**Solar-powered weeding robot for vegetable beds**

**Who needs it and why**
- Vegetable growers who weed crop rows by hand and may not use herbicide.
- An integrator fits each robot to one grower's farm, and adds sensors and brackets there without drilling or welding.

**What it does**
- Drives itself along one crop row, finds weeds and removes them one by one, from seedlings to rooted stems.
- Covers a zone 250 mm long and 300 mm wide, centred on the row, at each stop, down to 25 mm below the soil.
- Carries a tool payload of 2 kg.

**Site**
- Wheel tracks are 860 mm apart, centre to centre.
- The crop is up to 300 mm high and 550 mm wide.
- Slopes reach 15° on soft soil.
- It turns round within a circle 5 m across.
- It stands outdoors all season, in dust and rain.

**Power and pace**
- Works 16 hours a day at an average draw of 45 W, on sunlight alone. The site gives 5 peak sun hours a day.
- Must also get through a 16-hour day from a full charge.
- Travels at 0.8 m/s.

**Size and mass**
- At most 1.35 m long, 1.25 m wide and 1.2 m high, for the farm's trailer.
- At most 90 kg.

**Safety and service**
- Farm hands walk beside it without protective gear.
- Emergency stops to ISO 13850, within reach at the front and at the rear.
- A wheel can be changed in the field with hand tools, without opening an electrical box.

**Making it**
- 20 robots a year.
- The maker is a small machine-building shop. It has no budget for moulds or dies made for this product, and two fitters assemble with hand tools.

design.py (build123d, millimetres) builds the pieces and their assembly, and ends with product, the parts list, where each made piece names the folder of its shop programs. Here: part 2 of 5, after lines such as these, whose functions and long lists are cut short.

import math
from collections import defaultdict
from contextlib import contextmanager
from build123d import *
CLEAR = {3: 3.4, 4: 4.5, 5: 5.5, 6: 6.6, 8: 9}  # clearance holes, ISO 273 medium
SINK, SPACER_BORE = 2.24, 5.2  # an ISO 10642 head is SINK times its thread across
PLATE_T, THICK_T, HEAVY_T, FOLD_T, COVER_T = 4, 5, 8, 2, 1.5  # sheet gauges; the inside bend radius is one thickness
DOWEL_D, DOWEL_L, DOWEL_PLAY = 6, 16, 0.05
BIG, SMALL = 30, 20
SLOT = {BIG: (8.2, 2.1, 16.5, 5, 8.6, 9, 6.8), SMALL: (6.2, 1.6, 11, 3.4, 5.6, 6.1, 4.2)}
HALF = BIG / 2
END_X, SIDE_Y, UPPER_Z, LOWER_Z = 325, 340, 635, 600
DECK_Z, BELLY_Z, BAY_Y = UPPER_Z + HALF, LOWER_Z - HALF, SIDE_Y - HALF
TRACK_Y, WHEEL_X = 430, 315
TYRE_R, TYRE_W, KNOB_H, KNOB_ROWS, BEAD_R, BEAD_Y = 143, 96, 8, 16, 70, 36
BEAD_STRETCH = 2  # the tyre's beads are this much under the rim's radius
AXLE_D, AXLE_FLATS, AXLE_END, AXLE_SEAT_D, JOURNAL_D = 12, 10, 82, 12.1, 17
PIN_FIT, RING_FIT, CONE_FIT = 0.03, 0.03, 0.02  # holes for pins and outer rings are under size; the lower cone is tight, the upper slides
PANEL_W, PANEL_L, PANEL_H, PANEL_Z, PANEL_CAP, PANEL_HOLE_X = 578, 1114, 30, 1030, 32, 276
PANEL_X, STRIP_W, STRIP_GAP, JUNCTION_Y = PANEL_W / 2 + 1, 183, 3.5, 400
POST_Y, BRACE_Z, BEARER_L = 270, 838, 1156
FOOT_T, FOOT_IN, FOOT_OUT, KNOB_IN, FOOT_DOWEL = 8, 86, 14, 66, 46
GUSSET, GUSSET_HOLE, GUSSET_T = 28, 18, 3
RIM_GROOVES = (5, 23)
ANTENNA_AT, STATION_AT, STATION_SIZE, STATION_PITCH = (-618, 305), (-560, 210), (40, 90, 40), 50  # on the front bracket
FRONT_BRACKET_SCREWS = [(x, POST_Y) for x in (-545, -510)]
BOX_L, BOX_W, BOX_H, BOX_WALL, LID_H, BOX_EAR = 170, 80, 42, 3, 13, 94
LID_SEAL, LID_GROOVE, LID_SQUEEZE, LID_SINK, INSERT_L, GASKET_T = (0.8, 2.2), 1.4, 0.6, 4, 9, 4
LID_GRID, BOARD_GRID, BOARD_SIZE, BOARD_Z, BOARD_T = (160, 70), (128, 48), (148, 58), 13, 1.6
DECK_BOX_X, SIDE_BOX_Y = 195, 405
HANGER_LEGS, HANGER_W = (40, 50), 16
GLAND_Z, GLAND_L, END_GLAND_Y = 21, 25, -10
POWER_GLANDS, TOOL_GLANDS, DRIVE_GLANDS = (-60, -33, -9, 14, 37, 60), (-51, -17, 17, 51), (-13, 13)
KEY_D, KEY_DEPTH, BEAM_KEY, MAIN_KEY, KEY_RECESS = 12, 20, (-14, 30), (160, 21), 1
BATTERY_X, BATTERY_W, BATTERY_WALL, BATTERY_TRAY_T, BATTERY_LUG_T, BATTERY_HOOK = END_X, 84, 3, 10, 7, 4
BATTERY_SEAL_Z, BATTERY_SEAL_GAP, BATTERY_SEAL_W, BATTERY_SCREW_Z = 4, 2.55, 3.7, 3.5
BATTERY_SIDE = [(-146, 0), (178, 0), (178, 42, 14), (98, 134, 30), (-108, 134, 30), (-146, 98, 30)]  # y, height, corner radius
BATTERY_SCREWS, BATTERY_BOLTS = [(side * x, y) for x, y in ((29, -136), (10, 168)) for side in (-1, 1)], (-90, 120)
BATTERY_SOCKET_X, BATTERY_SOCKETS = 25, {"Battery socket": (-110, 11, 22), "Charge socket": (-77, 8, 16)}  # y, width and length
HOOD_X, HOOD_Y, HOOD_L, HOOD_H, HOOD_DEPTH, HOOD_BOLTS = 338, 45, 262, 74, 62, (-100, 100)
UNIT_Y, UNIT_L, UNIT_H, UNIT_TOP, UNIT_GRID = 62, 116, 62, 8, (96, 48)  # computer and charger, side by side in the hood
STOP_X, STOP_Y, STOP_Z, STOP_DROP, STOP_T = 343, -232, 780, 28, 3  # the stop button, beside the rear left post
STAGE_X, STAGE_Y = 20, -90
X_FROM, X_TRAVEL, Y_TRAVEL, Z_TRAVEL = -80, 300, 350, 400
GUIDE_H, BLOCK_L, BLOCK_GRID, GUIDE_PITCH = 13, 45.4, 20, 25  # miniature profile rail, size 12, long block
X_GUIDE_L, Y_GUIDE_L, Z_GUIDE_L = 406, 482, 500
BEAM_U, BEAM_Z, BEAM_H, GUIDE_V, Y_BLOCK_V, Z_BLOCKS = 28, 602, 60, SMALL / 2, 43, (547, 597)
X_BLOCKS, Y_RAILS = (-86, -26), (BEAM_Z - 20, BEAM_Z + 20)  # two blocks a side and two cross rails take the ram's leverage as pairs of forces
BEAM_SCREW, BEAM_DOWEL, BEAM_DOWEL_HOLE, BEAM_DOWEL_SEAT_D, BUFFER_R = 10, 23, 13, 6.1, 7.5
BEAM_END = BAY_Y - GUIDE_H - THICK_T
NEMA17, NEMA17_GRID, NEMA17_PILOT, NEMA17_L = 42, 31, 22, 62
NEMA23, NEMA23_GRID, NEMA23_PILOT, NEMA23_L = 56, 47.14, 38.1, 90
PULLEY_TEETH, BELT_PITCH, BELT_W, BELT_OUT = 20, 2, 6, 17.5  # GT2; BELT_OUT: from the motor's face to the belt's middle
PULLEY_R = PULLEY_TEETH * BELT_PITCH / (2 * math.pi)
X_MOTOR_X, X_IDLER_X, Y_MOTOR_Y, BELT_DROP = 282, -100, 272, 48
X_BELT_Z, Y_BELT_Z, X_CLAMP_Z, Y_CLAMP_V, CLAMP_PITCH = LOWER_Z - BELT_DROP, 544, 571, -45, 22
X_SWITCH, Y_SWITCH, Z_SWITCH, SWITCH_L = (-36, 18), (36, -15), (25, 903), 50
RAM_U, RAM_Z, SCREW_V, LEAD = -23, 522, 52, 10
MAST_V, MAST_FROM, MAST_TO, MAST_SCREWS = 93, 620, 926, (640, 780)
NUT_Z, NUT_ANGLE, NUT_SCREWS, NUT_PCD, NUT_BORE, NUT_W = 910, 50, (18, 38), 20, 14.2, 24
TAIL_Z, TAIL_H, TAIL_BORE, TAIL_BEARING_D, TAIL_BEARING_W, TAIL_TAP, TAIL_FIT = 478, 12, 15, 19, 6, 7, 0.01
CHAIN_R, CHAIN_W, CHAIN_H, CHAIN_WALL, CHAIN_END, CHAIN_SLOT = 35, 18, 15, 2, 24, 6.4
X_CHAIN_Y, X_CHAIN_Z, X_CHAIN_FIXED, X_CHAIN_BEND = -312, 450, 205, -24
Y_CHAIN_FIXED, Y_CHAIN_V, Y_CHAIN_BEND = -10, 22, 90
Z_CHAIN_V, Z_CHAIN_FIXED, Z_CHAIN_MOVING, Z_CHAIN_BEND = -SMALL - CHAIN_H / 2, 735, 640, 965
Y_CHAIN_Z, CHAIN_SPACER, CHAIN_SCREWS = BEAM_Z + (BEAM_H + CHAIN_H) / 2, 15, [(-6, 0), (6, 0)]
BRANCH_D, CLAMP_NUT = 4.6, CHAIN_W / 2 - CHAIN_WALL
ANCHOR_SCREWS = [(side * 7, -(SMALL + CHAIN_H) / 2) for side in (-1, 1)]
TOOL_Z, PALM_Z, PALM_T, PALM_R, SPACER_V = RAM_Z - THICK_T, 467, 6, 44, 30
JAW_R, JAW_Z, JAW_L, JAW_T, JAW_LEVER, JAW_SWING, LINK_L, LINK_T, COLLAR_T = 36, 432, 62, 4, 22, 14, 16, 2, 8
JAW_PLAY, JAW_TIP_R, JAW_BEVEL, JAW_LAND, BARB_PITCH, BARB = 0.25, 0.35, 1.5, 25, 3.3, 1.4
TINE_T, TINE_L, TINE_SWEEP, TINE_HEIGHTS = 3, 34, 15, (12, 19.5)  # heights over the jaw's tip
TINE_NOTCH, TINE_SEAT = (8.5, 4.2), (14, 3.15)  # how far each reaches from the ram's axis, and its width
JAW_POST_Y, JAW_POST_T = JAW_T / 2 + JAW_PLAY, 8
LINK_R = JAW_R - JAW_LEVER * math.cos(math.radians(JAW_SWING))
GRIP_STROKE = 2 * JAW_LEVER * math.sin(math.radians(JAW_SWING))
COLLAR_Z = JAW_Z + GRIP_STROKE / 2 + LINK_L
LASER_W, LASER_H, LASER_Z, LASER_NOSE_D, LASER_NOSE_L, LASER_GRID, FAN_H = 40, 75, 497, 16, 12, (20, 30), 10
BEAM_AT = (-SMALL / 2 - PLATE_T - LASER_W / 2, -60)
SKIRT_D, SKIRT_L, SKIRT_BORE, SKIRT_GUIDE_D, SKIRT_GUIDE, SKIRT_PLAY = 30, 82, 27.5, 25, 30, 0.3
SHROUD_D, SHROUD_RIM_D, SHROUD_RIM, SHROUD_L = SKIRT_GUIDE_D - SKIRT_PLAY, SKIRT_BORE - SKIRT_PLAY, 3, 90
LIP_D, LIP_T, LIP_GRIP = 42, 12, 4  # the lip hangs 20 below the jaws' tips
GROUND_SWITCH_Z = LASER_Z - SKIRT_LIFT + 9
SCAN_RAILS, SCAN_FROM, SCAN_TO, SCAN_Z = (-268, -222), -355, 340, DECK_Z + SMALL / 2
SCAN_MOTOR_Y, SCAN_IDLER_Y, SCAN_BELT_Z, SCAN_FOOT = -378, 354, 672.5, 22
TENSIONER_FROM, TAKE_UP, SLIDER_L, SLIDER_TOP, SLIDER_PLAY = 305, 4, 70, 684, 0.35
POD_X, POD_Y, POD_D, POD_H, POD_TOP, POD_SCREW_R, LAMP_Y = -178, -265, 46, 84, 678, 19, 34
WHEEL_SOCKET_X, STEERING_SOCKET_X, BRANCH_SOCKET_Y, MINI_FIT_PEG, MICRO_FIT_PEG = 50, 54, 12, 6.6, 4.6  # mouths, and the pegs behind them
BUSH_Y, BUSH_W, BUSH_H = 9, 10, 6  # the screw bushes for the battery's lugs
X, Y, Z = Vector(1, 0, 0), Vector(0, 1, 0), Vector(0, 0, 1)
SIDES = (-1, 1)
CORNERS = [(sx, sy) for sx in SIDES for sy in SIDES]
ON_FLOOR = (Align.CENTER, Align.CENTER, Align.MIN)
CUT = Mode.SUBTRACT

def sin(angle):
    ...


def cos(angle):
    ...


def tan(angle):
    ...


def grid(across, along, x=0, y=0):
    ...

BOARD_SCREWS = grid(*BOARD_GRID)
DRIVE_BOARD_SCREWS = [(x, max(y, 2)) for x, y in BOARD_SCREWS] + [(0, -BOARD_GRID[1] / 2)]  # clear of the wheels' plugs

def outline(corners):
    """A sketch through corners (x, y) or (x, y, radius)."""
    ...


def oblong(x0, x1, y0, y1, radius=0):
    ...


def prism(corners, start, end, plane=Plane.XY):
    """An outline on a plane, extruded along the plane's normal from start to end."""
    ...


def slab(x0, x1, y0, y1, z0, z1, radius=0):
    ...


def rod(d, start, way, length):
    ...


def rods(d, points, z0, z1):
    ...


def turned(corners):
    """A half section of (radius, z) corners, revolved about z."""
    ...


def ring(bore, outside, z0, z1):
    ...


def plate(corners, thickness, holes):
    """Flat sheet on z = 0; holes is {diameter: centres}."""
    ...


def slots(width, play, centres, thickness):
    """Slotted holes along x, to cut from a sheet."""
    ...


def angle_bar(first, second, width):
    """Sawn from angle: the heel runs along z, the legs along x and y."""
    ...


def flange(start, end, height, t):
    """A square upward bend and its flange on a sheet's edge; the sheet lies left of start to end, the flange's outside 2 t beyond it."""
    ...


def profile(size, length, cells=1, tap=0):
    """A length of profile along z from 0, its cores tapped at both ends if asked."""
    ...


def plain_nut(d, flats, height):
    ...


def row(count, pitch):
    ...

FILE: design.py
def make_tyre():
    crown, w = TYRE_R - KNOB_H, TYRE_W / 2
    skin = [(BEAD_R - BEAD_STRETCH, BEAD_Y), (80, BEAD_Y), (100, w + 2, 30), (crown - 5, w - 6, 16)]
    lining = [(BEAD_R - BEAD_STRETCH, BEAD_Y - 7), (82, BEAD_Y - 7), (101, w - 4, 24), (crown - 10, w - 11, 11)]
    section = skin + [(crown + 0.6, 0, 80)] + [(c[0], -c[1], *c[2:]) for c in skin[::-1] + lining] + [(crown - 6, 0, 70)] + lining[::-1]
    # knobs: share of a row's pitch, radius of the top, place across, lean, length, width
    knobs = [(0, TYRE_R, 0, 0, 15, 24)] + [(turn, top, side * y, -side * lean, length, width) for side in SIDES
                                           for turn, top, y, lean, length, width in ((0.5, TYRE_R - 1.5, 20, 7, 15, 19), (0, TYRE_R - 5, 37, 18, 16, 18), (0.5, crown - 9, 45, 58, 13, 13))]
    with BuildPart() as tyre:
        add([turned(section), ring(2 * crown - 4, 2 * crown + 4, -1.5, 1.5)])  # a rib runs round the middle
        for turn, top, y, lean, length, width in knobs:
            with Locations(*[Rot(0, 0, (k + turn) * 360 / KNOB_ROWS) * Pos(top, 0, y) * Rot(0, lean, 0) for k in range(KNOB_ROWS)]):
                Box(KNOB_H + (3 if abs(lean) < 45 else 0), length, width, align=(Align.MAX, Align.CENTER, Align.CENTER))
    return tyre.part


def make_axle_nut():
    return plain_nut(AXLE_D, 18, 6)


# ---------------------------------------------------------------- roof


def make_post():
    return profile(SMALL, PANEL_Z - SMALL - DECK_Z - FOOT_T, tap=5)


def make_brace():
    return profile(SMALL, 2 * POST_Y - SMALL)


def panel_screws():
    return [i * PANEL_X + j * PANEL_HOLE_X for i, j in CORNERS]


def make_bearer():
    with BuildPart() as bearer:
        add(profile(SMALL, BEARER_L))
        add([rod(CLEAR[5], (-SMALL / 2, 0, BEARER_L / 2 + x), X, SMALL) for x in panel_screws()], mode=CUT)
    return bearer.part


def countersinks(d, points):
    """For ISO 10642 heads, flush with z = 0 from below."""
    return [Pos(x, y) * turned([(0, 0), (SINK * d / 2, 0), (0, SINK * d / 2)]) for x, y in points]


def make_post_foot():
    """A dowel reaches into the rail's slot, and keeps the roof there while the knobs are out"""
    with BuildPart() as foot:
        add(plate(oblong(-FOOT_OUT, FOOT_IN, -13, 13, 3), FOOT_T, {CLEAR[5]: [(0, 0)], 5: [(SMALL / 2 + GUSSET_HOLE, 0)], CLEAR[6]: [(KNOB_IN, 0)],
                                                                   DOWEL_D - PIN_FIT: [(FOOT_DOWEL, 0)]}))
        add(countersinks(5, [(0, 0)]), mode=CUT)
    return foot.part


def make_gusset_bracket():
    """Its two faces lie on z = 0 and x = 0."""
    with BuildPart() as bracket:
        add(prism([(0, 0), (GUSSET, 0), (GUSSET, GUSSET_T), (GUSSET_T, GUSSET), (0, GUSSET)], -SMALL / 2, SMALL / 2, Plane.XZ))
        add(slab(GUSSET_T, GUSSET, -7.5, 7.5, GUSSET_T, GUSSET), mode=CUT)
        add([rod(CLEAR[5], (GUSSET_HOLE, 0, 0), Z, GUSSET_T), rod(CLEAR[5], (0, 0, GUSSET_HOLE), X, GUSSET_T)], mode=CUT)
        grooves = [[(2, s), (s, 2), (s + 2.5, 2), (2, s + 2.5)] for s in (8, 13, 18, 23)]  # between the cheeks' ribs
        add([prism(groove, y - 0.6, y + 0.6, Plane.XZ) for groove in grooves for y in (-SMALL / 2, SMALL / 2)], mode=CUT)
    return bracket.part


def make_star_knob():
    with BuildPart() as knob:
        add(turned([(0, -15), (3, -15), (3, 0), (7, 0), (7, 10), (16, 12, 1), (16, 20, 3), (0, 21)]))
        with PolarLocations(18, 7):
            Cylinder(4.5, 22, align=ON_FLOOR, mode=CUT)
    return knob.part


def panel_slab(inset, z0, z1):
    return slab(inset - PANEL_W / 2, PANEL_W / 2 - inset, inset - PANEL_L / 2, PANEL_L / 2 - inset, z0, z1)


def make_panel_frame():
    nuts = grid(2 * PANEL_HOLE_X, 2 * POST_Y)
    with BuildPart() as frame:
        add(panel_slab(0, 0, PANEL_H))
        add([panel_slab(25, 0, 2), panel_slab(2, 2, 21), panel_slab(9, 21, PANEL_H), panel_slab(2, 23, 28.6)], mode=CUT)
        add([panel_slab(0, z, z + 1) - panel_slab(0.4, z, z + 1) for z in RIM_GROOVES], mode=CUT)
        add(rods(9, nuts, 2, 12))  # rivet nuts in the lower flange
        add(rods(5, nuts, 0, 12), mode=CUT)
    return frame.part


def make_panel_laminate():
    return panel_slab(4, 24, 28)


def make_panel_seal():
    """The silicone bed round the laminate's edge"""
    with BuildPart() as seal:
        add(panel_slab(2, 23, 28.6))
        add([panel_slab(9, 23, 28.6), panel_slab(4, 24.2, 27.85)], mode=CUT)
    return seal.part


def make_cell_strip():
    return slab(-STRIP_W / 2, STRIP_W / 2, 11 - PANEL_L / 2, PANEL_L / 2 - 11, 28, 29)


def make_panel_corner_cap():
    """The frame's corner lies on the z axis, the panel toward +x and +y."""
    with BuildPart() as cap:
        add(prism([(-1, -1, 1), (PANEL_CAP, -1), (PANEL_CAP, 9), (9, 9), (9, PANEL_CAP), (-1, PANEL_CAP)], 0, PANEL_H + 1))
        add(slab(0, PANEL_CAP, 0, PANEL_CAP, 0, PANEL_H), mode=CUT)
    return cap.part


def make_junction_box():
    return slab(-40, 40, JUNCTION_Y, JUNCTION_Y + 60, 4, 24, 5)


# ---------------------------------------------------------------- boxes, battery and hood


def box_outline():
    return oblong(-BOX_L / 2, BOX_L / 2, -BOX_W / 2, BOX_W / 2, 5)


def box_room(inset):
    """Runs inside the lid's four screws."""
    x, y = BOX_L / 2 - inset, BOX_W / 2 - inset
    corner = [(x, y - 9), (x - 9, y - 9, inset + 3), (x - 9, y)]
    return [(i * c[0], j * c[1], *c[2:]) for i, j in ((1, 1), (-1, 1), (-1, -1), (1, -1)) for c in corner[::i * j]]


def box_base(posts, openings):
    """A moulded enclosure with a flange at each end; openings: seat, outward way and diameter of what is drilled in its walls."""
    with BuildPart(mode=Mode.PRIVATE) as box:
        add([prism(box_outline(), 0, BOX_H), plate(oblong(-BOX_EAR - 7, BOX_EAR + 7, -30, 30, 4), BOX_WALL, {CLEAR[6]: row(2, 2 * BOX_EAR)})])
        add(prism(box_room(BOX_WALL), BOX_WALL, BOX_H), mode=CUT)
        add(rods(7, posts, BOX_WALL, BOARD_Z))
        add(rods(3, grid(*LID_GRID), BOX_H - INSERT_L, BOX_H) + rods(3, posts, BOARD_Z - INSERT_L, BOARD_Z), mode=CUT)
        add([rod(d, seat, -way, BOX_WALL) for seat, way, d in openings], mode=CUT)
    return box.part


def side_glands(places, bores):
    """Seat, outward way and bore of a deck box's glands; they look outboard, along +y."""
    return [((x, BOX_W / 2, GLAND_Z), Y, bore) for x, bore in zip(places, bores)]


def end_gland(side, y, bore):
    return (side * BOX_L / 2, y, GLAND_Z), X * side, bore


def power_glands():
    return side_glands(POWER_GLANDS, (10, 10, 8, 6, 6, 8)) + [end_gland(side, END_GLAND_Y, 6) for side in SIDES]


def tool_glands():
    return side_glands(TOOL_GLANDS, (8, 5, 5, 5))


def drive_glands(sy):
    """The wheels at both ends, steering at the front, the supply at the rear."""
    return [end_gland(side, y, 8 if y * sy > 0 else 5 if side == sy else 10) for side in SIDES for y in DRIVE_GLANDS]


def gland_holes(glands):
    return [(seat, way, 16.4) for seat, way, _ in glands]


DRIVE_BOX_POSTS = [(side * x, side * y) for x, y in DRIVE_BOARD_SCREWS for side in SIDES]  # it takes the board either way round


def make_power_box():
    return box_base(BOARD_SCREWS, gland_holes(power_glands()))


def make_tool_box():
    return box_base(BOARD_SCREWS, gland_holes(tool_glands()) + [((BOX_L / 2, *BEAM_KEY), X, KEY_D + 0.2)])


def make_drive_box():
    return box_base(DRIVE_BOX_POSTS, gland_holes(drive_glands(1)))


def lid_seal(z0, z1):
    return prism(box_room(LID_SEAL[0]), z0, z1) - prism(box_room(LID_SEAL[1]), z0, z1)


def make_box_gasket():
    """Foamed into the lid's groove, and squeezed by 30 %"""
    return lid_seal(-LID_SQUEEZE, LID_GROOVE)


def make_box_lid():
    with BuildPart() as lid:
        add(prism(box_outline(), 0, LID_H))
        fillet(lid.edges().group_by(Axis.Z)[-1], 1)
        add([prism(box_room(BOX_WALL), 0, LID_H - BOX_WALL), lid_seal(0, LID_GROOVE)], mode=CUT)
        with Locations(*[(x, y, LID_H) for x, y in grid(*LID_GRID)]):
            CounterBoreHole(CLEAR[3] / 2, 3.1, LID_SINK)
    return lid.part


HANGER_HOLES = [((TRACK_Y - SIDE_BOX_Y + THICK_T, 0, 0), Y), ((0, BOX_W / 2, 0), X)]


def make_box_hanger():
    """The leg along x lies under the top bar, the other carries a flange of the drive box"""
    with BuildPart() as hanger:
        add(angle_bar(*HANGER_LEGS, HANGER_W))
        add([rod(CLEAR[6], seat, way, THICK_T) for seat, way in HANGER_HOLES], mode=CUT)
    return hanger.part


def make_key_switch():
    """Its bezel bears on z = 0."""
    with BuildPart() as switch:
        add(turned([(0, -KEY_DEPTH), (5.5, -KEY_DEPTH), (5.5, -9), (KEY_D / 2, -9), (KEY_D / 2, 0), (8, 0), (8, 1.5), (6.5, 3), (0, 3)]))
        add(slab(-3, 3, -0.6, 0.6, -2, 3), mode=CUT)
    return switch.part


def make_key_nut():
    return plain_nut(KEY_D, 14, 3)


def bare_board(screws, pegs=()):
    """pegs: holes for the sockets' plastic pegs."""
    length, width = BOARD_SIZE
    return plate(oblong(-length / 2, length / 2, -width / 2, width / 2), BOARD_T, {3.2: screws, **({3: pegs} if pegs else {})})


def make_power_board():
    with BuildPart() as board:
        add(bare_board(BOARD_SCREWS))
        with Locations(*[(x, BUSH_Y, BOARD_T + BUSH_H / 2) for x in POWER_GLANDS[3:5]]):
            Box(BUSH_W, BUSH_W, BUSH_H)
    return board.part


def make_tool_board():
    return bare_board(BOARD_SCREWS, [(x, BRANCH_SOCKET_Y - MICRO_FIT_PEG) for x in TOOL_GLANDS[1:]])


def make_drive_board():
    low, high = DRIVE_GLANDS
    return bare_board(DRIVE_BOARD_SCREWS, grid(2 * (WHEEL_SOCKET_X - MINI_FIT_PEG), 16.8, 0, low) + [(MICRO_FIT_PEG - STEERING_SOCKET_X, high)])


def battery_form(inset):
    """The case's outside, or its room: the side view with bevelled cheeks, open below."""
    side = outline([(c[0], c[1] or -30, *c[2:]) for c in BATTERY_SIDE])
    with BuildPart(mode=Mode.PRIVATE) as form:
        with BuildSketch(Plane.YZ):
            add(side)
            if inset:
                offset(amount=-inset)
        extrude(amount=BATTERY_W / 2 - inset, both=True)
        chamfer([edge for face in form.faces().filter_by(Axis.X) for edge in face.edges()], 9 - 0.6 * inset)
        split(bisect_by=Plane.XY, keep=Keep.TOP)
    return form.part


def make_battery_case():
    with BuildPart() as case:
        add(battery_form(0))
        add(battery_form(BATTERY_WALL), mode=CUT)
        add(rods(14.6, BATTERY_SCREWS, BATTERY_TRAY_T, BATTERY_TRAY_T + 16))
        add(rods(2.3, BATTERY_SCREWS, BATTERY_TRAY_T, BATTERY_TRAY_T + 13.5), mode=CUT)
        top = BATTERY_SIDE[3][1]
        add(slab(-6, 6, -12, 18, top - 1, top, 3), mode=CUT)  # recess for a label
        (y0, z0, _), (y1, z1, _) = BATTERY_SIDE[2:4]
        slope = Plane((0, (y0 + y1) / 2, (z0 + z1) / 2), x_dir=X, z_dir=(0, z1 - z0, y0 - y1))
        add(prism(oblong(-14, 14, -36, 48, 6), -1, 0, slope), mode=CUT)  # sunk panel on the slope
        y, z = MAIN_KEY
        add(prism([(y - 17, 0), (y + 10, 0), (y + 10, z + 11, 8), (y - 10, z + 11, 8)], BATTERY_W / 2 - KEY_RECESS, BATTERY_W / 2, Plane.YZ), mode=CUT)
        add(rod(KEY_D + 0.3, (BATTERY_W / 2, y, z), -X, BATTERY_WALL + 1), mode=CUT)
    return case.part


def tray_outline(gap):
    """The plan of the case's room, less a gap all round."""
    (y0, _), (y1, _) = BATTERY_SIDE[:2]
    inset = BATTERY_WALL + gap
    w, bevel = BATTERY_W / 2 - inset, 9 - 0.6 * inset
    half = [(w - bevel, y0 + inset), (w, y0 + inset + bevel), (w, y1 - inset - bevel), (w - bevel, y1 - inset)]
    return half + [(-u, v) for u, v in half[::-1]]


def make_battery_seal():
    """Lies in a groove round the tray, where the case squeezes it by 31%"""
    with BuildPart() as seal:
        add(prism(tray_outline(BATTERY_SEAL_GAP - BATTERY_SEAL_W), 0, GASKET_T))
        add(prism(tray_outline(BATTERY_SEAL_GAP), 0, GASKET_T), mode=CUT)
    return seal.part


def make_battery_tray():
    """Two lugs reach down the rail's inner face and hook into its slot: with their screws out, the shut battery stays until it is drawn forward"""
    face, x, hook = END_X - HALF - BATTERY_X, BATTERY_SOCKET_X, SLOT[BIG][0] / 2 - 0.3
    groove = [prism(tray_outline(gap), BATTERY_SEAL_Z, BATTERY_SEAL_Z + GASKET_T + 0.4) for gap in (0, BATTERY_SEAL_GAP)]
    with BuildPart() as tray:
        add(plate(tray_outline(0.4), BATTERY_TRAY_T, {CLEAR[3]: BATTERY_SCREWS}))
        add(groove[0] - groove[1], mode=CUT)
        add([prism([(v - 28, 0), (v - 24, -HALF - 12, 6), (v + 24, -HALF - 12, 6), (v + 28, 0)], face - BATTERY_LUG_T, face, Plane.YZ) for v in BATTERY_BOLTS])
        add([slab(face, face + BATTERY_HOOK, v + side * 11, v + side * 23, -HALF - hook, hook - HALF) for v in BATTERY_BOLTS for side in SIDES])
        add([rod(CLEAR[6], (face, v, -HALF), -X, BATTERY_LUG_T) for v in BATTERY_BOLTS] + rods(7, BATTERY_SCREWS, 0, BATTERY_SCREW_Z), mode=CUT)
        add([slab(-30, 30, v, v + 46, 3, BATTERY_TRAY_T, 5) for v in (-60, -8, 44)], mode=CUT)
        for y, width, length in BATTERY_SOCKETS.values():
            add([slab(x - width / 2 - gap, x + width / 2 + gap, y - length / 2 - gap, y + length / 2 + gap, z, BATTERY_TRAY_T, 2) for gap, z in ((0.5, 0), (5, BATTERY_TRAY_T - 1))], mode=CUT)
        add([slab(-18, 18, v, v + 4, BATTERY_TRAY_T, BATTERY_TRAY_T + 6) for v in (-132.2, 151.2)])  # ribs that keep the pack in place
    return tray.part


def make_battery_pack():
    """56 cells of size 21700 in two holders on a base pad"""
    with BuildPart() as pack:
        add(slab(-38.5, 38.5, -128, 151, 0, 3))
        for side in SIDES:
            add(prism([(-128, 3), (151, 3), (151, 48), (100, 104), (-112, 104), (-128, 88)], side * 35, side * 38.5, Plane.YZ))
        add([rod(21, (-35, first + 22 * k, 15 + 19 * row), X, 70) for row, (first, count) in enumerate(((-115, 12), (-104, 12), (-115, 12), (-104, 11), (-93, 9))) for k in range(count)])
    return pack.part


def make_battery_management_board():
    with BuildPart() as board:
        add([slab(-37, 37, -80, 60, 104, 106), slab(-28, 28, -70, 50, 106, 120.8)])
    return board.part


def pack_socket(y, width, length):
    return slab(BATTERY_SOCKET_X - width / 2, BATTERY_SOCKET_X + width / 2, y - length / 2, y + length / 2, -BATTERY_TRAY_T - 12, 0, 2)


def make_battery_socket():
    return pack_socket(*BATTERY_SOCKETS["Battery socket"])


def make_charge_socket():
    return pack_socket(*BATTERY_SOCKETS["Charge socket"])


def make_hood():
    """Drawn on its rear face: x along the rail, y up, flanges toward the front."""
    t = COVER_T
    w, top = HOOD_L / 2 - 2 * t, -2 * t
    screws = [p for side in SIDES for p in grid(*UNIT_GRID, side * UNIT_Y, -UNIT_TOP - UNIT_H / 2)]
    with BuildPart() as hood:
        add(plate([(-w, top), (-w, -HOOD_H), (w, -HOOD_H), (w, top)], t, {CLEAR[4]: screws}))
        add([flange((w - 1, top), (1 - w, top), HOOD_DEPTH, t), flange((w, -HOOD_H), (w, top - 1), HOOD_DEPTH, t), flange((-w, top - 1), (-w, -HOOD_H), HOOD_DEPTH, t)])
        add([rod(CLEAR[6], (x, 0, HOOD_X - END_X), -Y, t) for x in HOOD_BOLTS], mode=CUT)
    return hood.part


def finned_unit(depth):
    """A sealed case, its back on z = 0 and its sockets toward -y"""
    with BuildPart(mode=Mode.PRIVATE) as unit:
        add(slab(-UNIT_L / 2, UNIT_L / 2, -UNIT_H / 2, UNIT_H / 2, 0, depth, 3))
        add([slab(x - 2.5, x + 2.5, -UNIT_H / 2, UNIT_H / 2, depth - 9, depth) for x in range(-48, 49, 8)], mode=CUT)
        add(rods(4, grid(*UNIT_GRID), 0, 9), mode=CUT)
    return unit.part


def make_computer():
    return finned_unit(56)


def make_solar_charger():
    return finned_unit(44)


def make_stop_bracket():
    t = STOP_T
    with BuildPart() as bracket:
        add(plate([(-20, -2 * t), (-20, -STOP_DROP - 18, 6), (20, -STOP_DROP - 18, 6), (20, -2 * t)], t, {16.2: [(0, -STOP_DROP)]}))
        add(flange((20, -2 * t), (-20, -2 * t), 31, t))
        add([rod(CLEAR[5], (side * 10, 0, STOP_X - END_X), -Y, t) for side in SIDES], mode=CUT)
    return bracket.part


def make_stop_button():
    return turned([(0, -30), (7.5, -30), (7.5, -10), (8, -10), (8, 0), (11, 0), (11, 5), (7, 5), (7, 9), (15, 9), (15, 18, 5), (0, 20)])


STATION_SCREWS = [(0, side * STATION_PITCH / 2) for side in SIDES]


def make_front_bracket():
    """Under the right bearer's front end: holds the antenna out under the open sky, and the control station at the roof's edge"""
    (ax, ay), (sx, sy), back = ANTENNA_AT, STATION_AT, FRONT_BRACKET_SCREWS[-1][0] + 10
    front, left = sx - STATION_SIZE[0] / 2, sy - STATION_SIZE[1] / 2
    corners = [(back, POST_Y + 12, 3), (ax + 12, ay + 18, 10), (ax - 18, ay + 18, 16), (ax - 18, ay - 12, 16), (front, POST_Y - 20, 10), (front, left, 3),
               (2 * sx - front, left, 3), (back, POST_Y - 12, 3)]
    return plate(corners, PLATE_T, {CLEAR[5]: FRONT_BRACKET_SCREWS + [(sx + x, sy + y) for x, y in STATION_SCREWS], 6: [ANTENNA_AT], 12: [(min(panel_screws()), POST_Y)]})


def make_control_station():
    """Hangs from z = 0, its buttons toward -x and its socket behind"""
    depth, length, height = STATION_SIZE
    with BuildPart() as case:
        add([slab(-depth / 2, depth / 2, -length / 2, length / 2, -height, 0, 4), rod(15, (depth / 2, STATION_PITCH / 2, -height / 2), X, 3)])
        add(rods(5, STATION_SCREWS, -INSERT_L, 0), mode=CUT)
    return case.part


def make_station_stop_button():
    return turned([(0, 0), (11, 0), (11, 5), (7, 5), (7, 9), (16, 9), (16, 18, 5), (0, 20)])


def make_start_button():
    return turned([(0, 0), (11, 0), (11, 5, 1), (8.5, 5), (8.5, 4), (0, 4)])


def make_satellite_antenna():
    """Ahead of the roof"""
    return turned([(0, -7), (3, -7), (3, 0), (17, 0), (17, 12, 6), (0, 13)])


def make_row_camera():
    """Looks along z"""
    with BuildPart() as camera:
        add(plate(oblong(-36, 36, -14, 14, 4), PLATE_T, {CLEAR[6]: [(-27, 0), (27, 0)]}))
        add([slab(-18, 18, -14, 14, PLATE_T, 26, 3), ring(0, 18, 26, 36)])
    return camera.part


# ---------------------------------------------------------------- guides, belts and motors of the stage


def guide_holes(length):
    count = int((length - 10) // GUIDE_PITCH) + 1
    return [(k - (count - 1) / 2) * GUIDE_PITCH for k in range(count)]


def guide_rail(length):
    with BuildPart(mode=Mode.PRIVATE) as rail:
        Box(length, 12, 8, align=ON_FLOOR)
        add([slab(-length / 2, length / 2, side * 5, side * 6, 4.5, 6.5) for side in SIDES], mode=CUT)
        with Locations(*[(x, 0, 8) for x in guide_holes(length)]):
            CounterBoreHole(1.75, 3, 4.5)
    return rail.part


def make_bridge_guide_rail():
    return guide_rail(X_GUIDE_L)


def make_cross_guide_rail():
    return guide_rail(Y_GUIDE_L)


def make_lift_guide_rail():
    return guide_rail(Z_GUIDE_L)


def make_guide_block():
    h = BLOCK_L / 2
    with BuildPart() as block:
        add(slab(-h, h, -13.5, 13.5, 3, GUIDE_H))
        add(slab(-h, h, -6.03, 6.03, 3, 8.03), mode=CUT)
        add([slab(-h, h, side * 5.03, side * 6.03, 4.53, 6.47) for side in SIDES])
        add(rods(3, grid(BLOCK_GRID, BLOCK_GRID), GUIDE_H - 3.5, GUIDE_H), mode=CUT)
    return block.part


def stepper_body(side, z0, z1, corner):
    a, b = side / 2, side / 2 - corner
    return prism([(a, -b), (a, b), (b, a), (-b, a), (-a, b), (-a, -b), (-b, -a), (b, -a)], z0, z1)


def nema17(length, bore):
    """Face on z = 0, NEMA 17; encoder and driver sit in the last 14 mm."""
    with BuildPart(mode=Mode.PRIVATE) as motor:
        add([stepper_body(NEMA17, 14 - length, 0, 4.5), stepper_body(NEMA17 - 1, -length, 14 - length, 2), ring(0, NEMA17_PILOT, 0, 2)])
        add(rods(3, grid(NEMA17_GRID, NEMA17_GRID), -5, 0) + rods(bore, [(0, 0)], -30, 2), mode=CUT)
    return motor.part


def make_belt_motor():
    return nema17(NEMA17_L, 5.1)


def make_belt_motor_shaft():
    with BuildPart() as shaft:
        add(ring(0, 5, -29.9, 24))
        add(slab(2, 3, -3, 3, 5, 24), mode=CUT)
    return shaft.part


def toothed_wheel(z0):
    """GT2, 20 teeth, between two flanges; bore 5."""
    with BuildPart(mode=Mode.PRIVATE) as wheel:
        with BuildSketch(Plane.XY.offset(z0 + 1)):
            Circle(PULLEY_R - 0.25)
            with PolarLocations(PULLEY_R - 0.4, PULLEY_TEETH):
                Circle(0.6, mode=CUT)
            Circle(2.5, mode=CUT)
        extrude(amount=BELT_W + 1)
        add([ring(5, 16, z0, z0 + 1), ring(5, 16, z0 + BELT_W + 2, z0 + BELT_W + 3)])
    return wheel.part


def make_pulley():
    """The belt's middle is z = 0; the hub lies below."""
    with BuildPart() as pulley:
        add([toothed_wheel(-4.5), ring(5, 16, -11.5, -4.5)])
        add(rod(3, (0, 0, -8), X, 8), mode=CUT)
    return pulley.part


def make_idler():
    with BuildPart() as idler:
        add(toothed_wheel(-4.5))
        add([ring(0, 8.1, -4.5, 4.5), ring(0, 9.1, -2.05, 2.05)], mode=CUT)
    return idler.part


def make_idler_bearing():
    return turned([(2.5, -5), (4, -5), (4, -2), (4.5, -2), (4.5, 2), (4, 2), (4, 5), (2.5, 5)])


def make_idler_spacer():
    return ring(SPACER_BORE, 10, 0, BELT_OUT - PLATE_T - 5)


def belt(centres):
    """Round two pulleys on the x axis."""
    with BuildPart(mode=Mode.PRIVATE) as loop:
        with BuildSketch():
            with Locations((centres / 2, 0)):
                SlotCenterToCenter(centres, 2 * (PULLEY_R + 0.55))
                SlotCenterToCenter(centres, 2 * (PULLEY_R - 0.25), mode=CUT)
        extrude(amount=BELT_W / 2, both=True)
    return loop.part


def make_bridge_belt():
    return belt(X_MOTOR_X - X_IDLER_X)


def make_cross_belt():
    return belt(2 * Y_MOTOR_Y)


def make_camera_belt():
    return belt(SCAN_IDLER_Y - SCAN_MOTOR_Y)


def belt_slit(length, mouth):
    """Takes both ends of a belt's upper run, which lies along x over the origin; open toward +y, with a groove for each GT2 tooth."""
    floor = PULLEY_R - 0.25
    with BuildPart(mode=Mode.PRIVATE) as slit:
        add(slab(-length / 2, length / 2, -3.3, mouth, floor, floor + 0.8))
        add([slab(x - 0.6, x + 0.6, -3.3, mouth, floor - 0.8, floor) for x in range(BELT_PITCH - length // 2, length // 2, BELT_PITCH)])
    return slit.part


def motor_holes():
    return {NEMA17_PILOT + 0.3: [(0, 0)], CLEAR[3]: grid(NEMA17_GRID, NEMA17_GRID)}


X_PLATE_SCREWS = [(side * 9, BELT_DROP) for side in SIDES]
Y_PLATE_SCREWS = [(-9, 38), (9, 58)]


def make_bridge_motor_plate():
    return plate([(-22, -22, 4), (22, -22, 4), (22, 60, 4), (-46, 60, 4), (-46, 8, 4)], PLATE_T, {**motor_holes(), CLEAR[6]: X_PLATE_SCREWS, 8: [X_SWITCH]})


def make_bridge_idler_plate():
    """Slides along the rail's slot to tension the belt."""
    return plate([(-9, -10, 4), (9, -10, 4), (18, 34, 4), (18, 60, 4), (-18, 60, 4), (-18, 34, 4)], PLATE_T, {CLEAR[5]: [(0, 0)], CLEAR[6]: X_PLATE_SCREWS})


def make_cross_motor_plate():
    return plate([(-22, -25, 4), (46, -25, 4), (46, -4, 4), (22, 28, 4), (22, 67, 4), (-22, 67, 4)], PLATE_T, {**motor_holes(), CLEAR[5]: Y_PLATE_SCREWS, 8: [Y_SWITCH]})


def make_cross_idler_plate():
    """Drawn outward in its slots, it tensions the belt."""
    with BuildPart() as sheet:
        add(plate([(-9, -10, 4), (9, -10, 4), (18, 28, 4), (18, 67, 4), (-18, 67, 4), (-18, 28, 4)], PLATE_T, {CLEAR[5]: [(0, 0)]}))
        add(slots(CLEAR[5], TAKE_UP, Y_PLATE_SCREWS, PLATE_T), mode=CUT)
    return sheet.part


def make_home_switch():
    """Its sensing face lies on z = 0."""
    return ring(0, 8, 0, SWITCH_L)


def make_switch_nut():
    return plain_nut(8, 13, 4)


# ---------------------------------------------------------------- bridge, carriage and ram, in u, v and height


def beam_threads():
    """Seat, way in, size and depth: rails and buffers in front, belt plates and chain anchor behind, end plates at the ends."""
    front = [(y, z, 3, 8) for z in Y_RAILS for y in guide_holes(Y_GUIDE_L)] + [(side * (Y_GUIDE_L / 2 + BUFFER_R), Y_RAILS[0], 5, 8) for side in SIDES]
    back = [(side * Y_MOTOR_Y + y, Y_BELT_Z + z, 5, 10) for side in SIDES for y, z in Y_PLATE_SCREWS]
    back += [(Y_CHAIN_FIXED + CHAIN_END / 2 + y, Y_CHAIN_Z + z, 5, 10) for y, z in ANCHOR_SCREWS]
    faces = [((z - BEAM_Z, side * SMALL / 2, BEAM_END + y), -Y * side, d, depth) for side, holes in zip(SIDES, (front, back)) for y, z, d, depth in holes]
    return faces + [(seat, way, 6, 18) for seat, way in beam_ends(BEAM_SCREW)]


def beam_ends(offset):
    return [((i * offset, 0, BEAM_END * (1 + j)), -Z * j) for i, j in CORNERS]


def make_bridge_beam():
    """Solid flat bar, since the ram twists it; it runs along z, with x up."""
    with BuildPart() as beam:
        Box(BEAM_H, SMALL, 2 * BEAM_END, align=ON_FLOOR)
        add([rod(d, seat, way, depth) for seat, way, d, depth in beam_threads()], mode=CUT)
        add([rod(DOWEL_D - PIN_FIT, seat, way, BEAM_DOWEL_HOLE) for seat, way in beam_ends(BEAM_DOWEL)], mode=CUT)
    return beam.part


BRIDGE_BLOCK_SCREWS = [p for x in X_BLOCKS for p in grid(BLOCK_GRID, BLOCK_GRID, x, UPPER_Z)]


def make_bridge_end_plate():
    holes = {CLEAR[3]: BRIDGE_BLOCK_SCREWS, CLEAR[6]: [(0, BEAM_Z + side * BEAM_SCREW) for side in SIDES],
             BEAM_DOWEL_SEAT_D: [(0, BEAM_Z + side * BEAM_DOWEL) for side in SIDES], 3: [(side * CLAMP_PITCH / 2, X_CLAMP_Z) for side in SIDES]}
    nose, low, top, chin = X_BLOCKS[0] - 15, X_CLAMP_Z - 5, DECK_Z - 0.8, UPPER_Z - HALF
    return plate([(18, low, 3), (18, top, 10), (nose, top, 3), (nose, chin, 3), (-64, chin, 8), (-18, low, 3)], THICK_T, holes)


def make_bridge_belt_clamp():
    """On the end plate's outer face, y = 0; outboard is +y."""
    middle, top = GUIDE_H - BELT_OUT, X_CLAMP_Z - 5
    with BuildPart() as clamp:
        add([slab(-15, 15, -15, 3, X_BELT_Z + 1, top), slab(-15, 15, 0, 3, top, X_CLAMP_Z + 5)])
        add(Pos(0, middle, X_BELT_Z) * belt_slit(30, 3 - middle), mode=CUT)
        add([rod(CLEAR[3], (side * CLAMP_PITCH / 2, 0, X_CLAMP_Z), Y, 3) for side in SIDES], mode=CUT)
    return clamp.part


def make_bridge_chain_arm():
    """The left belt clamp, which reaches down past the belt to the energy chain."""
    z, cheek = X_CHAIN_Z + 2 * CHAIN_R, GUIDE_H - BAY_Y - X_CHAIN_Y - CHAIN_W / 2
    with BuildPart() as arm:
        add([make_bridge_belt_clamp(), slab(-15, 15, -15, -10, z + 7, X_BELT_Z + 1), slab(-15, 15, cheek - PLATE_T, cheek, z - 7, z + 14)])
        add([rod(CLEAR[3], (x, cheek, z), -Y, PLATE_T) for x, _ in CHAIN_SCREWS], mode=CUT)
    return arm.part


def carriage_holes():
    """Screw places on the carriage plate, as v and height."""
    return {"cross blocks": [p for side in SIDES for z in Y_RAILS for p in grid(BLOCK_GRID, BLOCK_GRID, GUIDE_V + side * Y_BLOCK_V, z)],
            "lift blocks": [p for z in Z_BLOCKS for p in grid(BLOCK_GRID, BLOCK_GRID, GUIDE_V, z)],
            "mast": [(MAST_V + side * SMALL / 2, z) for side in SIDES for z in MAST_SCREWS],
            "clamp": [(Y_CLAMP_V + side * CLAMP_PITCH / 2, Y_BELT_Z + 13) for side in SIDES],
            "tail": [(SCREW_V + side * 8, TAIL_Z + TAIL_H / 2) for side in SIDES],
            "cross chain": [(Y_CHAIN_V + CHAIN_END / 2 + v, Y_CHAIN_Z + 2 * CHAIN_R) for v, _ in CHAIN_SCREWS],
            "lift chain": [(Z_CHAIN_V - 2 * CHAIN_R, Z_CHAIN_FIXED + CHAIN_END / 2 + z) for z, _ in CHAIN_SCREWS]}

def make_carriage_plate():
    holes, right, arm, (v, z) = carriage_holes(), MAST_V + SMALL, Z_CHAIN_V - 2 * CHAIN_R - 10, Z_SWITCH
    corners = [(36, TAIL_Z, 3), (right, TAIL_Z, 3), (right, 800, 3), (50, 800, 8), (v + 11, z + 12, 5), (v - 11, z + 12, 5), (-10, 800, 8), (-10, Z_CHAIN_FIXED + CHAIN_END, 5),
               (arm, Z_CHAIN_FIXED + CHAIN_END, 3), (arm, Z_CHAIN_FIXED, 3), (-10, Z_CHAIN_FIXED, 5), (-10, 640, 5), (-68, 640, 3), (-68, RAM_Z, 3), (36, RAM_Z, 5)]
    return plate(corners, THICK_T, {CLEAR[5]: holes.pop("mast"), CLEAR[3]: sum(holes.values(), []), 8: [Z_SWITCH]})


def make_cross_belt_clamp():
    middle = BEAM_U + SMALL / 2 + PLATE_T - BELT_OUT
    with BuildPart() as clamp:
        add(slab(THICK_T, middle + 5, Y_CLAMP_V - 15, Y_CLAMP_V + 15, Y_BELT_Z + 1, Y_BELT_Z + 18))
        add(Pos(middle, Y_CLAMP_V, Y_BELT_Z) * Rot(0, 0, -90) * belt_slit(30, 5), mode=CUT)
        add([rod(2.3, (THICK_T, v, z), X, 11) for v, z in carriage_holes()["clamp"]], mode=CUT)
    return clamp.part


def make_mast():
    return profile(SMALL, MAST_TO - MAST_FROM, 2, tap=5)


def make_ram():
    return profile(SMALL, Z_GUIDE_L, 2, tap=5)


MAST_CORES = [(RAM_U + SMALL / 2, MAST_V - SCREW_V + side * SMALL / 2) for side in SIDES]


def make_motor_shelf():
    """Drawn upside down about the screw's axis, so that -x is toward the rear."""
    with BuildPart() as shelf:
        add(plate([(-30, -29, 3), (30, -29, 3), (30, 30, 3), (0, 61, 3), (-30, 61, 3)], THICK_T, {NEMA23_PILOT + 0.3: [(0, 0)], 4: grid(NEMA23_GRID, NEMA23_GRID), CLEAR[5]: MAST_CORES}))
        add(countersinks(5, MAST_CORES), mode=CUT)
    return shelf.part


def make_lift_motor():
    """Face on z = 0, NEMA 23."""
    with BuildPart() as motor:
        add([plate(oblong(-NEMA23 / 2, NEMA23 / 2, -NEMA23 / 2, NEMA23 / 2, 4), -5, {CLEAR[4]: grid(NEMA23_GRID, NEMA23_GRID)}),
             stepper_body(NEMA23, -54, -5, 16), ring(0, NEMA23_PILOT, 0, 1.6)])
        add([ring(0, 10.1, -54, 2), ring(0, 30.6, -44.1, -9.9)], mode=CUT)
    return motor.part


def make_lift_brake():
    return ring(10.1, 50, -76, -54)


def make_lift_encoder():
    return stepper_body(NEMA23, -NEMA23_L, -76, 16)


def make_lift_screw():
    """The motor's rotor and its shaft, a lead screw Tr10 x 10 with a journal 6 k5."""
    end = MAST_TO + THICK_T - TAIL_Z - TAIL_H
    return turned([(0, -75), (5, -75), (5, -44), (15, -44), (15, -10), (5, -10), (5, end), (3.003, end), (3.003, end + 7), (0, end + 7)])


def make_lift_nut():
    with BuildPart() as nut:
        add([ring(10.1, 26, 0, 4), ring(10.1, 14, -14, 0)])
        add(rods(CLEAR[3], [(0, side * NUT_PCD / 2) for side in SIDES], 0, 4), mode=CUT)
    return nut.part


def make_lift_buffer(length):
    return ring(11, 22, 0, length)


def make_nut_bracket():
    """The leg along x carries the nut, the leg along y lies on the ram."""
    reach = SCREW_V - SMALL
    with BuildPart() as bracket:
        add(angle_bar(NUT_ANGLE, NUT_ANGLE, NUT_W))
        add([rod(NUT_BORE, (reach, 0, 0), Y, THICK_T)] + [rod(3, (reach + side * NUT_PCD / 2, 0, 0), Y, THICK_T) for side in SIDES], mode=CUT)
        add([rod(CLEAR[5], (0, y, 0), X, THICK_T) for y in NUT_SCREWS], mode=CUT)
    return bracket.part


def make_tail_block():
    """Carries the lead screw's lower bearing, a 626."""
    r, floor = (TAIL_BEARING_D - TAIL_FIT) / 2, TAIL_H - TAIL_BEARING_W
    with BuildPart() as block:
        add(prism([(-14, -14, 8), (-RAM_U, -14), (-RAM_U, 14), (-14, 14, 8)], 0, TAIL_H))
        add(turned([(0, 0), (TAIL_BORE / 2, 0), (TAIL_BORE / 2, floor), (r, floor), (r, TAIL_H - 0.5), (r + 0.5, TAIL_H), (0, TAIL_H)]), mode=CUT)
        add([rod(3, (-RAM_U, v - SCREW_V, z - TAIL_Z), -X, TAIL_TAP) for v, z in carriage_holes()["tail"]], mode=CUT)
    return block.part


def make_tail_bearing_inner():
    return ring(6, 10.2, 0, TAIL_BEARING_W)


def make_tail_bearing_outer():
    return ring(10.3, TAIL_BEARING_D, 0, TAIL_BEARING_W)


# ---------------------------------------------------------------- energy chains

CHAIN_RUNS = {"Bridge chain": (X_CHAIN_FIXED - X_CHAIN_BEND, STAGE_X + BEAM_U + CHAIN_END / 2 - X_CHAIN_BEND),  # fixed run, moving run
              "Cross chain": (Y_CHAIN_BEND - Y_CHAIN_FIXED, Y_CHAIN_BEND - STAGE_Y - Y_CHAIN_V),
              "Lift chain": (Z_CHAIN_BEND - Z_CHAIN_FIXED, Z_CHAIN_BEND - Z_CHAIN_MOVING)}


def chain_screws(side, run):
    return [(CHAIN_END / 2 + x - run, side * CHAIN_R) for x, _ in CHAIN_SCREWS]


def chain(first, second):
    """The bend's centre is the origin and its bow lies toward +x; the first run lies at -y. The cheeks of its end links are slotted."""
    def band(half, width):
        with BuildPart(mode=Mode.PRIVATE) as strip:
            with BuildSketch():
                Circle(CHAIN_R + half)
                Circle(CHAIN_R - half, mode=CUT)
                split(bisect_by=Plane.YZ, keep=Keep.TOP)
                for side, length in zip(SIDES, (first, second)):
                    with Locations((-length / 2, side * CHAIN_R)):
                        Rectangle(length, 2 * half)
            extrude(amount=width / 2, both=True)
        return strip.part

    inner = CHAIN_W - 2 * CHAIN_WALL
    with BuildPart(mode=Mode.PRIVATE) as links:
        add(band(CHAIN_H / 2, CHAIN_W))
        add(band(CHAIN_H / 2 - CHAIN_WALL, inner), mode=CUT)
        with PolarLocations(CHAIN_R, 6, -75, 180):
            Box(CHAIN_H + 4, 7, inner, mode=CUT)
        for side, length in zip(SIDES, (first, second)):
            with Locations(*[(-x, side * CHAIN_R) for x in range(9, int(length) - CHAIN_END - 4, 18)]):
                Box(7, CHAIN_H, inner, mode=CUT)
            add(slab(-length, CHAIN_END - length - 1.5, side * CHAIN_R - CHAIN_SLOT / 2, side * CHAIN_R + CHAIN_SLOT / 2, -CHAIN_W / 2, CHAIN_W / 2), mode=CUT)
    return links.part


def make_bridge_chain():
    return chain(*CHAIN_RUNS["Bridge chain"])


def make_cross_chain():
    return chain(*CHAIN_RUNS["Cross chain"])


def make_lift_chain():
    return chain(*CHAIN_RUNS["Lift chain"])


TRAY_Z = X_CHAIN_Z - CHAIN_H / 2 - FOLD_T
TRAY_HANGER = 55
TRAY_SCREWS = [X_FROM + TRAY_HANGER / 2, X_CHAIN_FIXED - TRAY_HANGER / 2]


def make_chain_tray():
    """The outer face of its lip and two hangers lies on y = 0."""
    t, top, front = FOLD_T, LOWER_Z + 12 - TRAY_Z, X_FROM
    start, end = front + TRAY_HANGER, X_CHAIN_FIXED - TRAY_HANGER
    with BuildPart() as tray:
        add(plate([(front, 2 * t), (X_CHAIN_FIXED, 2 * t), (X_CHAIN_FIXED, 26, 3), (front, 26, 3)], t, {}))
        add(flange((front, 2 * t), (X_CHAIN_FIXED, 2 * t), top, t))
        add(prism([(start, 22, 10), (end, 22, 10), (end, top), (start, top)], -t, 0, Plane.XZ), mode=CUT)
        add([rod(CLEAR[6], (x, 0, LOWER_Z - TRAY_Z), Y, t) for x in TRAY_SCREWS], mode=CUT)
        add([rod(CLEAR[3], (X_CHAIN_FIXED - CHAIN_END / 2 + x, 0, X_CHAIN_Z - TRAY_Z), Y, t) for x, _ in CHAIN_SCREWS], mode=CUT)
    return tray.part


def make_chain_anchor():
    return plate(oblong(-14, 14, -25, 7, 3), PLATE_T, {CLEAR[3]: CHAIN_SCREWS, CLEAR[5]: ANCHOR_SCREWS})


def make_chain_clamp():
    """Sits in an end link with its rib in the slot, grips the cable, and keeps the two nuts on its +z side."""
    h, top = CHAIN_H / 2 - CHAIN_WALL - 0.2, CHAIN_W / 2 - CHAIN_WALL
    with BuildPart() as clamp:
        add(slab(1 - CHAIN_END / 2, CHAIN_END / 2 - 1, -h, h, 0.3 - top, top))
        add(slab(2 - CHAIN_END / 2, CHAIN_END / 2 - 2, 0.2 - CHAIN_SLOT / 2, CHAIN_SLOT / 2 - 0.2, top, CHAIN_W / 2))
        add([rod(BRANCH_D, (-CHAIN_END / 2, 0, 0), X, CHAIN_END), slab(-CHAIN_END, CHAIN_END, -1.3, 1.3, -top, 0)], mode=CUT)
        add([slab(x - 3.3, x + 3.3, -2.85, h, CLAMP_NUT - 2.6, CLAMP_NUT) for x, _ in CHAIN_SCREWS] + rods(CLEAR[3], CHAIN_SCREWS, 0, CHAIN_W / 2), mode=CUT)
    return clamp.part


def chain_pad(height, thickness):
    return plate(oblong(-CHAIN_END / 2, CHAIN_END / 2, -height / 2, height / 2, 2), thickness, {CLEAR[3]: CHAIN_SCREWS})


def make_chain_spacer():
    return chain_pad(14, CHAIN_SPACER)


def make_chain_shim():
    return chain_pad(10, FOLD_T)


# ---------------------------------------------------------------- gripper and beam head, about the ram's axis

RAM_CORES = [(0, side * SMALL / 2) for side in SIDES]
SPACERS = [(0, side * SPACER_V) for side in SIDES]
HOLDER_SCREWS, LASER_SCREWS = grid(SMALL, 18, 0, RAM_Z + 21), grid(*LASER_GRID, 0, 35)
JAW_TURNS = (60, 180, 300)


def make_tool_plate():
    with BuildPart() as sheet:
        add(plate(oblong(-20, 20, -SPACER_V - 7, SPACER_V + 7, 5), THICK_T, {CLEAR[5]: RAM_CORES + SPACERS}))
        add(countersinks(5, RAM_CORES), mode=CUT)
    return sheet.part


def make_gripper_spacer():
    return ring(SPACER_BORE, 10, 0, TOOL_Z - PALM_Z)


def make_gripper_body():
    """A disc with three posts; its top is z = 0."""
    pivot = JAW_Z - PALM_Z
    with BuildPart() as body:
        add(ring(NEMA17_PILOT + 0.2, 2 * PALM_R, -PALM_T, 0))
        for turn in JAW_TURNS:
            add(Rot(0, 0, turn) * slab(JAW_R - 6, JAW_R + 6, JAW_POST_Y, JAW_POST_Y + JAW_POST_T, pivot - 6, -PALM_T, 1))
            add(Rot(0, 0, turn) * rod(4, (JAW_R, JAW_POST_Y, pivot), Y, JAW_POST_T), mode=CUT)
        add(rods(CLEAR[3], grid(NEMA17_GRID, NEMA17_GRID), -PALM_T, 0) + rods(5, SPACERS, -PALM_T, 0), mode=CUT)
    return body.part


def make_gripper_actuator():
    return nema17(48, 8.1)


def make_gripper_rod():
    seat = PALM_Z - COLLAR_Z - COLLAR_T / 2
    return turned([(0, -30), (4, -30), (4, seat), (2.5, seat), (2.5, seat + 15), (0, seat + 15)])


def make_gripper_collar():
    with BuildPart() as collar:
        with BuildSketch():
            Circle(6.5)
            with PolarLocations((LINK_R + 4) / 2, 3, JAW_TURNS[0]):
                Rectangle(LINK_R + 4, JAW_T)
            Circle(2.6, mode=CUT)
        extrude(amount=COLLAR_T)
        add([Rot(0, 0, turn) * rod(3, (LINK_R, -JAW_T / 2, COLLAR_T / 2), Y, JAW_T) for turn in JAW_TURNS], mode=CUT)
    return collar.part


def make_gripper_link():
    return plate(oblong(-4.5, 4.5, -4.5, LINK_L + 4.5, 4), LINK_T, {4: [(0, 0), (0, LINK_L)]})


def jaw_blank():
    """Shut: the pivot is the origin, x points outward and y up. Barbs that face up hook the stem; each slot seats a tine, and its wider mouth lets the neighbour's in."""
    x, y, tip = LINK_R - JAW_R, GRIP_STROKE / 2, JAW_TIP_R
    (notch, mouth), (seat, width) = TINE_NOTCH, TINE_SEAT
    slot = [(tip, mouth / 2), (notch, mouth / 2), (notch + 0.5, width / 2), (seat, width / 2)]
    edge = [(tip, JAW_LAND)] + [(r, h + side * w) for h in TINE_HEIGHTS[::-1] for side in (1, -1) for r, w in slot[::side]]
    edge += [p for h in (2 * BARB_PITCH, BARB_PITCH) for p in ((tip, h + 2.5), (tip + BARB, h), (tip, h))] + [(tip, 0), (tip + 3, 0), (19, 7, 12)]
    corners = [(x - 4.5, y + 4.5, 3), (x - 4.5, y - 4.5, 3), (-7, -6, 4), (-10, -28, 8), *[(c[0] - JAW_R, c[1] - JAW_L, *c[2:]) for c in edge], (2, -36, 15), (7, 7, 6)]
    return plate(corners, JAW_T, {5: [(0, 0)], 3: [(x, y)]})


def make_jaw():
    """The gripping edge is bevelled, so that the three meet on a thin stem."""
    tip = JAW_TIP_R - JAW_R
    with BuildPart() as jaw:
        add(jaw_blank())
        for face, land in ((0, JAW_BEVEL), (JAW_T, JAW_T - JAW_BEVEL)):
            add(prism([(tip, land), (tip, face), (tip + JAW_BEVEL, face)], JAW_L / 2, JAW_L, Plane.XZ), mode=CUT)
    return jaw.part


def make_jaw_tine():
    """About the ram's axis, its jaw along +x. Two make a V on each jaw; they cross the neighbours' tines, fence the opening and sweep a stem to the middle."""
    along, across, h, seat = Vector(-sin(TINE_SWEEP), cos(TINE_SWEEP)), Vector(cos(TINE_SWEEP), sin(TINE_SWEEP)), JAW_T / 2, TINE_SEAT[0]
    root = Vector(2 * JAW_TIP_R, 0)
    tip, back = root + along * TINE_L, root + along * TINE_L + across * 3.5
    return prism([(root.X, 0), (tip.X, tip.Y, 1), (back.X, back.Y, 1.5), (5, 7, 5), (seat + 5, h + 3.5, 1.5), (seat + 5, h), (seat, h), (seat, -h), (root.X + h / tan(TINE_SWEEP), -h)], 0, TINE_T)


def make_beam_holder():
    """Lies on the ram's front face, and holds the beam head by its side, so that the fan draws freely."""
    v, top, arm, foot = BEAM_AT[1], RAM_Z + 38, RAM_Z + 4, GROUND_SWITCH_Z - 10
    corners = [(SMALL, arm, 3), (SMALL, top, 3), (v - 18, top, 3), (v - 18, LASER_Z, 5), (v - 10, LASER_Z - 12, 5), (v - 10, foot, 3),
               (v + 10, foot, 3), (v + 10, LASER_Z - 12, 5), (v + 18, LASER_Z, 5), (v + 18, arm, 4)]
    return plate(corners, PLATE_T, {CLEAR[5]: HOLDER_SCREWS, CLEAR[4]: [(v + y, LASER_Z + z) for y, z in LASER_SCREWS], 8: [(v, GROUND_SWITCH_Z)]})


def make_beam_head():
    """Stands on z = 0 with its lens barrel below; the fan on top blows out between the fins, and the +x face is screwed down."""
    h = LASER_W / 2
    with BuildPart() as head:
        add([slab(-h, h, -h, h, 0, LASER_H, 2), ring(0, LASER_NOSE_D - 0.05, -LASER_NOSE_L, 0)])
        add([slab(x - 1.2, x + 1.2, side * 14, side * h, 20, LASER_H - FAN_H) for side in SIDES for x in range(-10, 11, 5)], mode=CUT)
        add([ring(d, d + 4, LASER_H - FAN_H - 1, LASER_H) for d in (14, 20, 26, 32)], mode=CUT)
        add([rod(4, (h, y, z), -X, 8) for y, z in LASER_SCREWS], mode=CUT)
    return head.part


def make_beam_shroud():
    """Hangs from the lens barrel; the skirt rests on its rim."""
    with BuildPart() as shroud:
        add([ring(LASER_NOSE_D, SHROUD_D, -SHROUD_L, 0), ring(LASER_NOSE_D, SHROUD_RIM_D, -SHROUD_L, SHROUD_RIM - SHROUD_L)])
        add(rod(3, (0, 0, -LASER_NOSE_L / 2), -X, SHROUD_D / 2), mode=CUT)
    return shroud.part


def make_beam_skirt():
    """Slides on the shroud by its own weight. The soil lifts it in front of the ground switch before the jaws touch down."""
    with BuildPart() as skirt:
        add(ring(SKIRT_GUIDE_D, SKIRT_D, -SKIRT_L, 0))
        add(ring(0, SKIRT_BORE, -SKIRT_L, -SKIRT_GUIDE), mode=CUT)
    return skirt.part


def make_skirt_lip():
    """Black silicone foam, which shuts the light in on uneven soil."""
    return ring(SKIRT_D, LIP_D, 0, LIP_T)


def make_ground_switch():
    return make_home_switch()


# ---------------------------------------------------------------- camera traverse; heights from the deck

SCAN_GAP = SCAN_RAILS[1] - SCAN_RAILS[0]
SCAN_AXIS = SCAN_BELT_Z - DECK_Z
POD_SCREWS = [(POD_SCREW_R * cos(a), POD_SCREW_R * sin(a)) for a in (0, 90, 270)]
CAMERA_SCREWS = [(-10, -10), (10, 10)]


def make_traverse_rail():
    return profile(SMALL, SCAN_TO - SCAN_FROM)


def make_belt_tensioner():
    """Straddles a rail's right end, whose middle is x = 0, and holds it down on the side rail; drawn outward in its slot, it tensions the belt."""
    h, end = SMALL / 2, SCAN_IDLER_Y + 14
    with BuildPart() as block:
        add(prism([(TENSIONER_FROM, 0), (end, 0, 12), (end, 33, 14), (SCAN_TO - 8, 33, 6), (SCAN_TO - 16, 25, 6), (TENSIONER_FROM, 25)], -h - 4, h + 4, Plane.YZ))
        add([slab(-h, h, TENSIONER_FROM, SCAN_TO, 0, SMALL), slab(-5, 5, SCAN_TO, end - 4, 0, 33), slab(-5, 5, TENSIONER_FROM, SCAN_TO, 25, 33)], mode=CUT)
        add(slab(-SCAN_FOOT - 8, -h - 2, SIDE_Y - 13, SIDE_Y + 10, 0, THICK_T, 2))
        with BuildSketch():
            with Locations((-SCAN_FOOT, SIDE_Y - TAKE_UP / 2)):
                SlotCenterToCenter(TAKE_UP, CLEAR[6], 90)
        extrude(amount=THICK_T, mode=CUT)
        add([rod(CLEAR[5], (h, TENSIONER_FROM + 14, h), X, 4), rod(5.2, (-h - 4, SCAN_IDLER_Y, SCAN_AXIS), X, SMALL + 8)], mode=CUT)
    return block.part


def make_traverse_motor_block():
    """Holds both rails' left ends and the motor; x = 0 is the middle of the belt's rail."""
    h, y0, y1 = SMALL / 2, -SIDE_Y - HALF, -BAY_Y
    feet = [(SCAN_FOOT, -SIDE_Y), (-SCAN_GAP - SCAN_FOOT, -SIDE_Y)]
    with BuildPart() as block:
        add([plate(oblong(feet[1][0] - 8, feet[0][0] + 8, y0, y1, 3), THICK_T, {CLEAR[6]: feet}), slab(-SCAN_GAP - h - 4, h + 4, y0, y1, 0, 25)])
        add(prism([(y0 + 15, 1), (y0 + 15, 25), (y0, SCAN_AXIS + 22, 4), (SCAN_MOTOR_Y - 22, SCAN_AXIS + 22, 4), (SCAN_MOTOR_Y - 22, 1, 4)], -BELT_OUT, PLATE_T - BELT_OUT, Plane.YZ))
        add([slab(x - h, x + h, y0, y1, 0, SMALL) for x in (0, -SCAN_GAP)], mode=CUT)
        add([rod(CLEAR[5], (h, -SIDE_Y + 7, h), X, 4), rod(CLEAR[5], (-SCAN_GAP - h, -SIDE_Y + 7, h), -X, 4)], mode=CUT)
        add([rod(d, (-BELT_OUT, SCAN_MOTOR_Y + y, SCAN_AXIS + z), X, PLATE_T) for d, centres in motor_holes().items() for y, z in centres], mode=CUT)
    return block.part
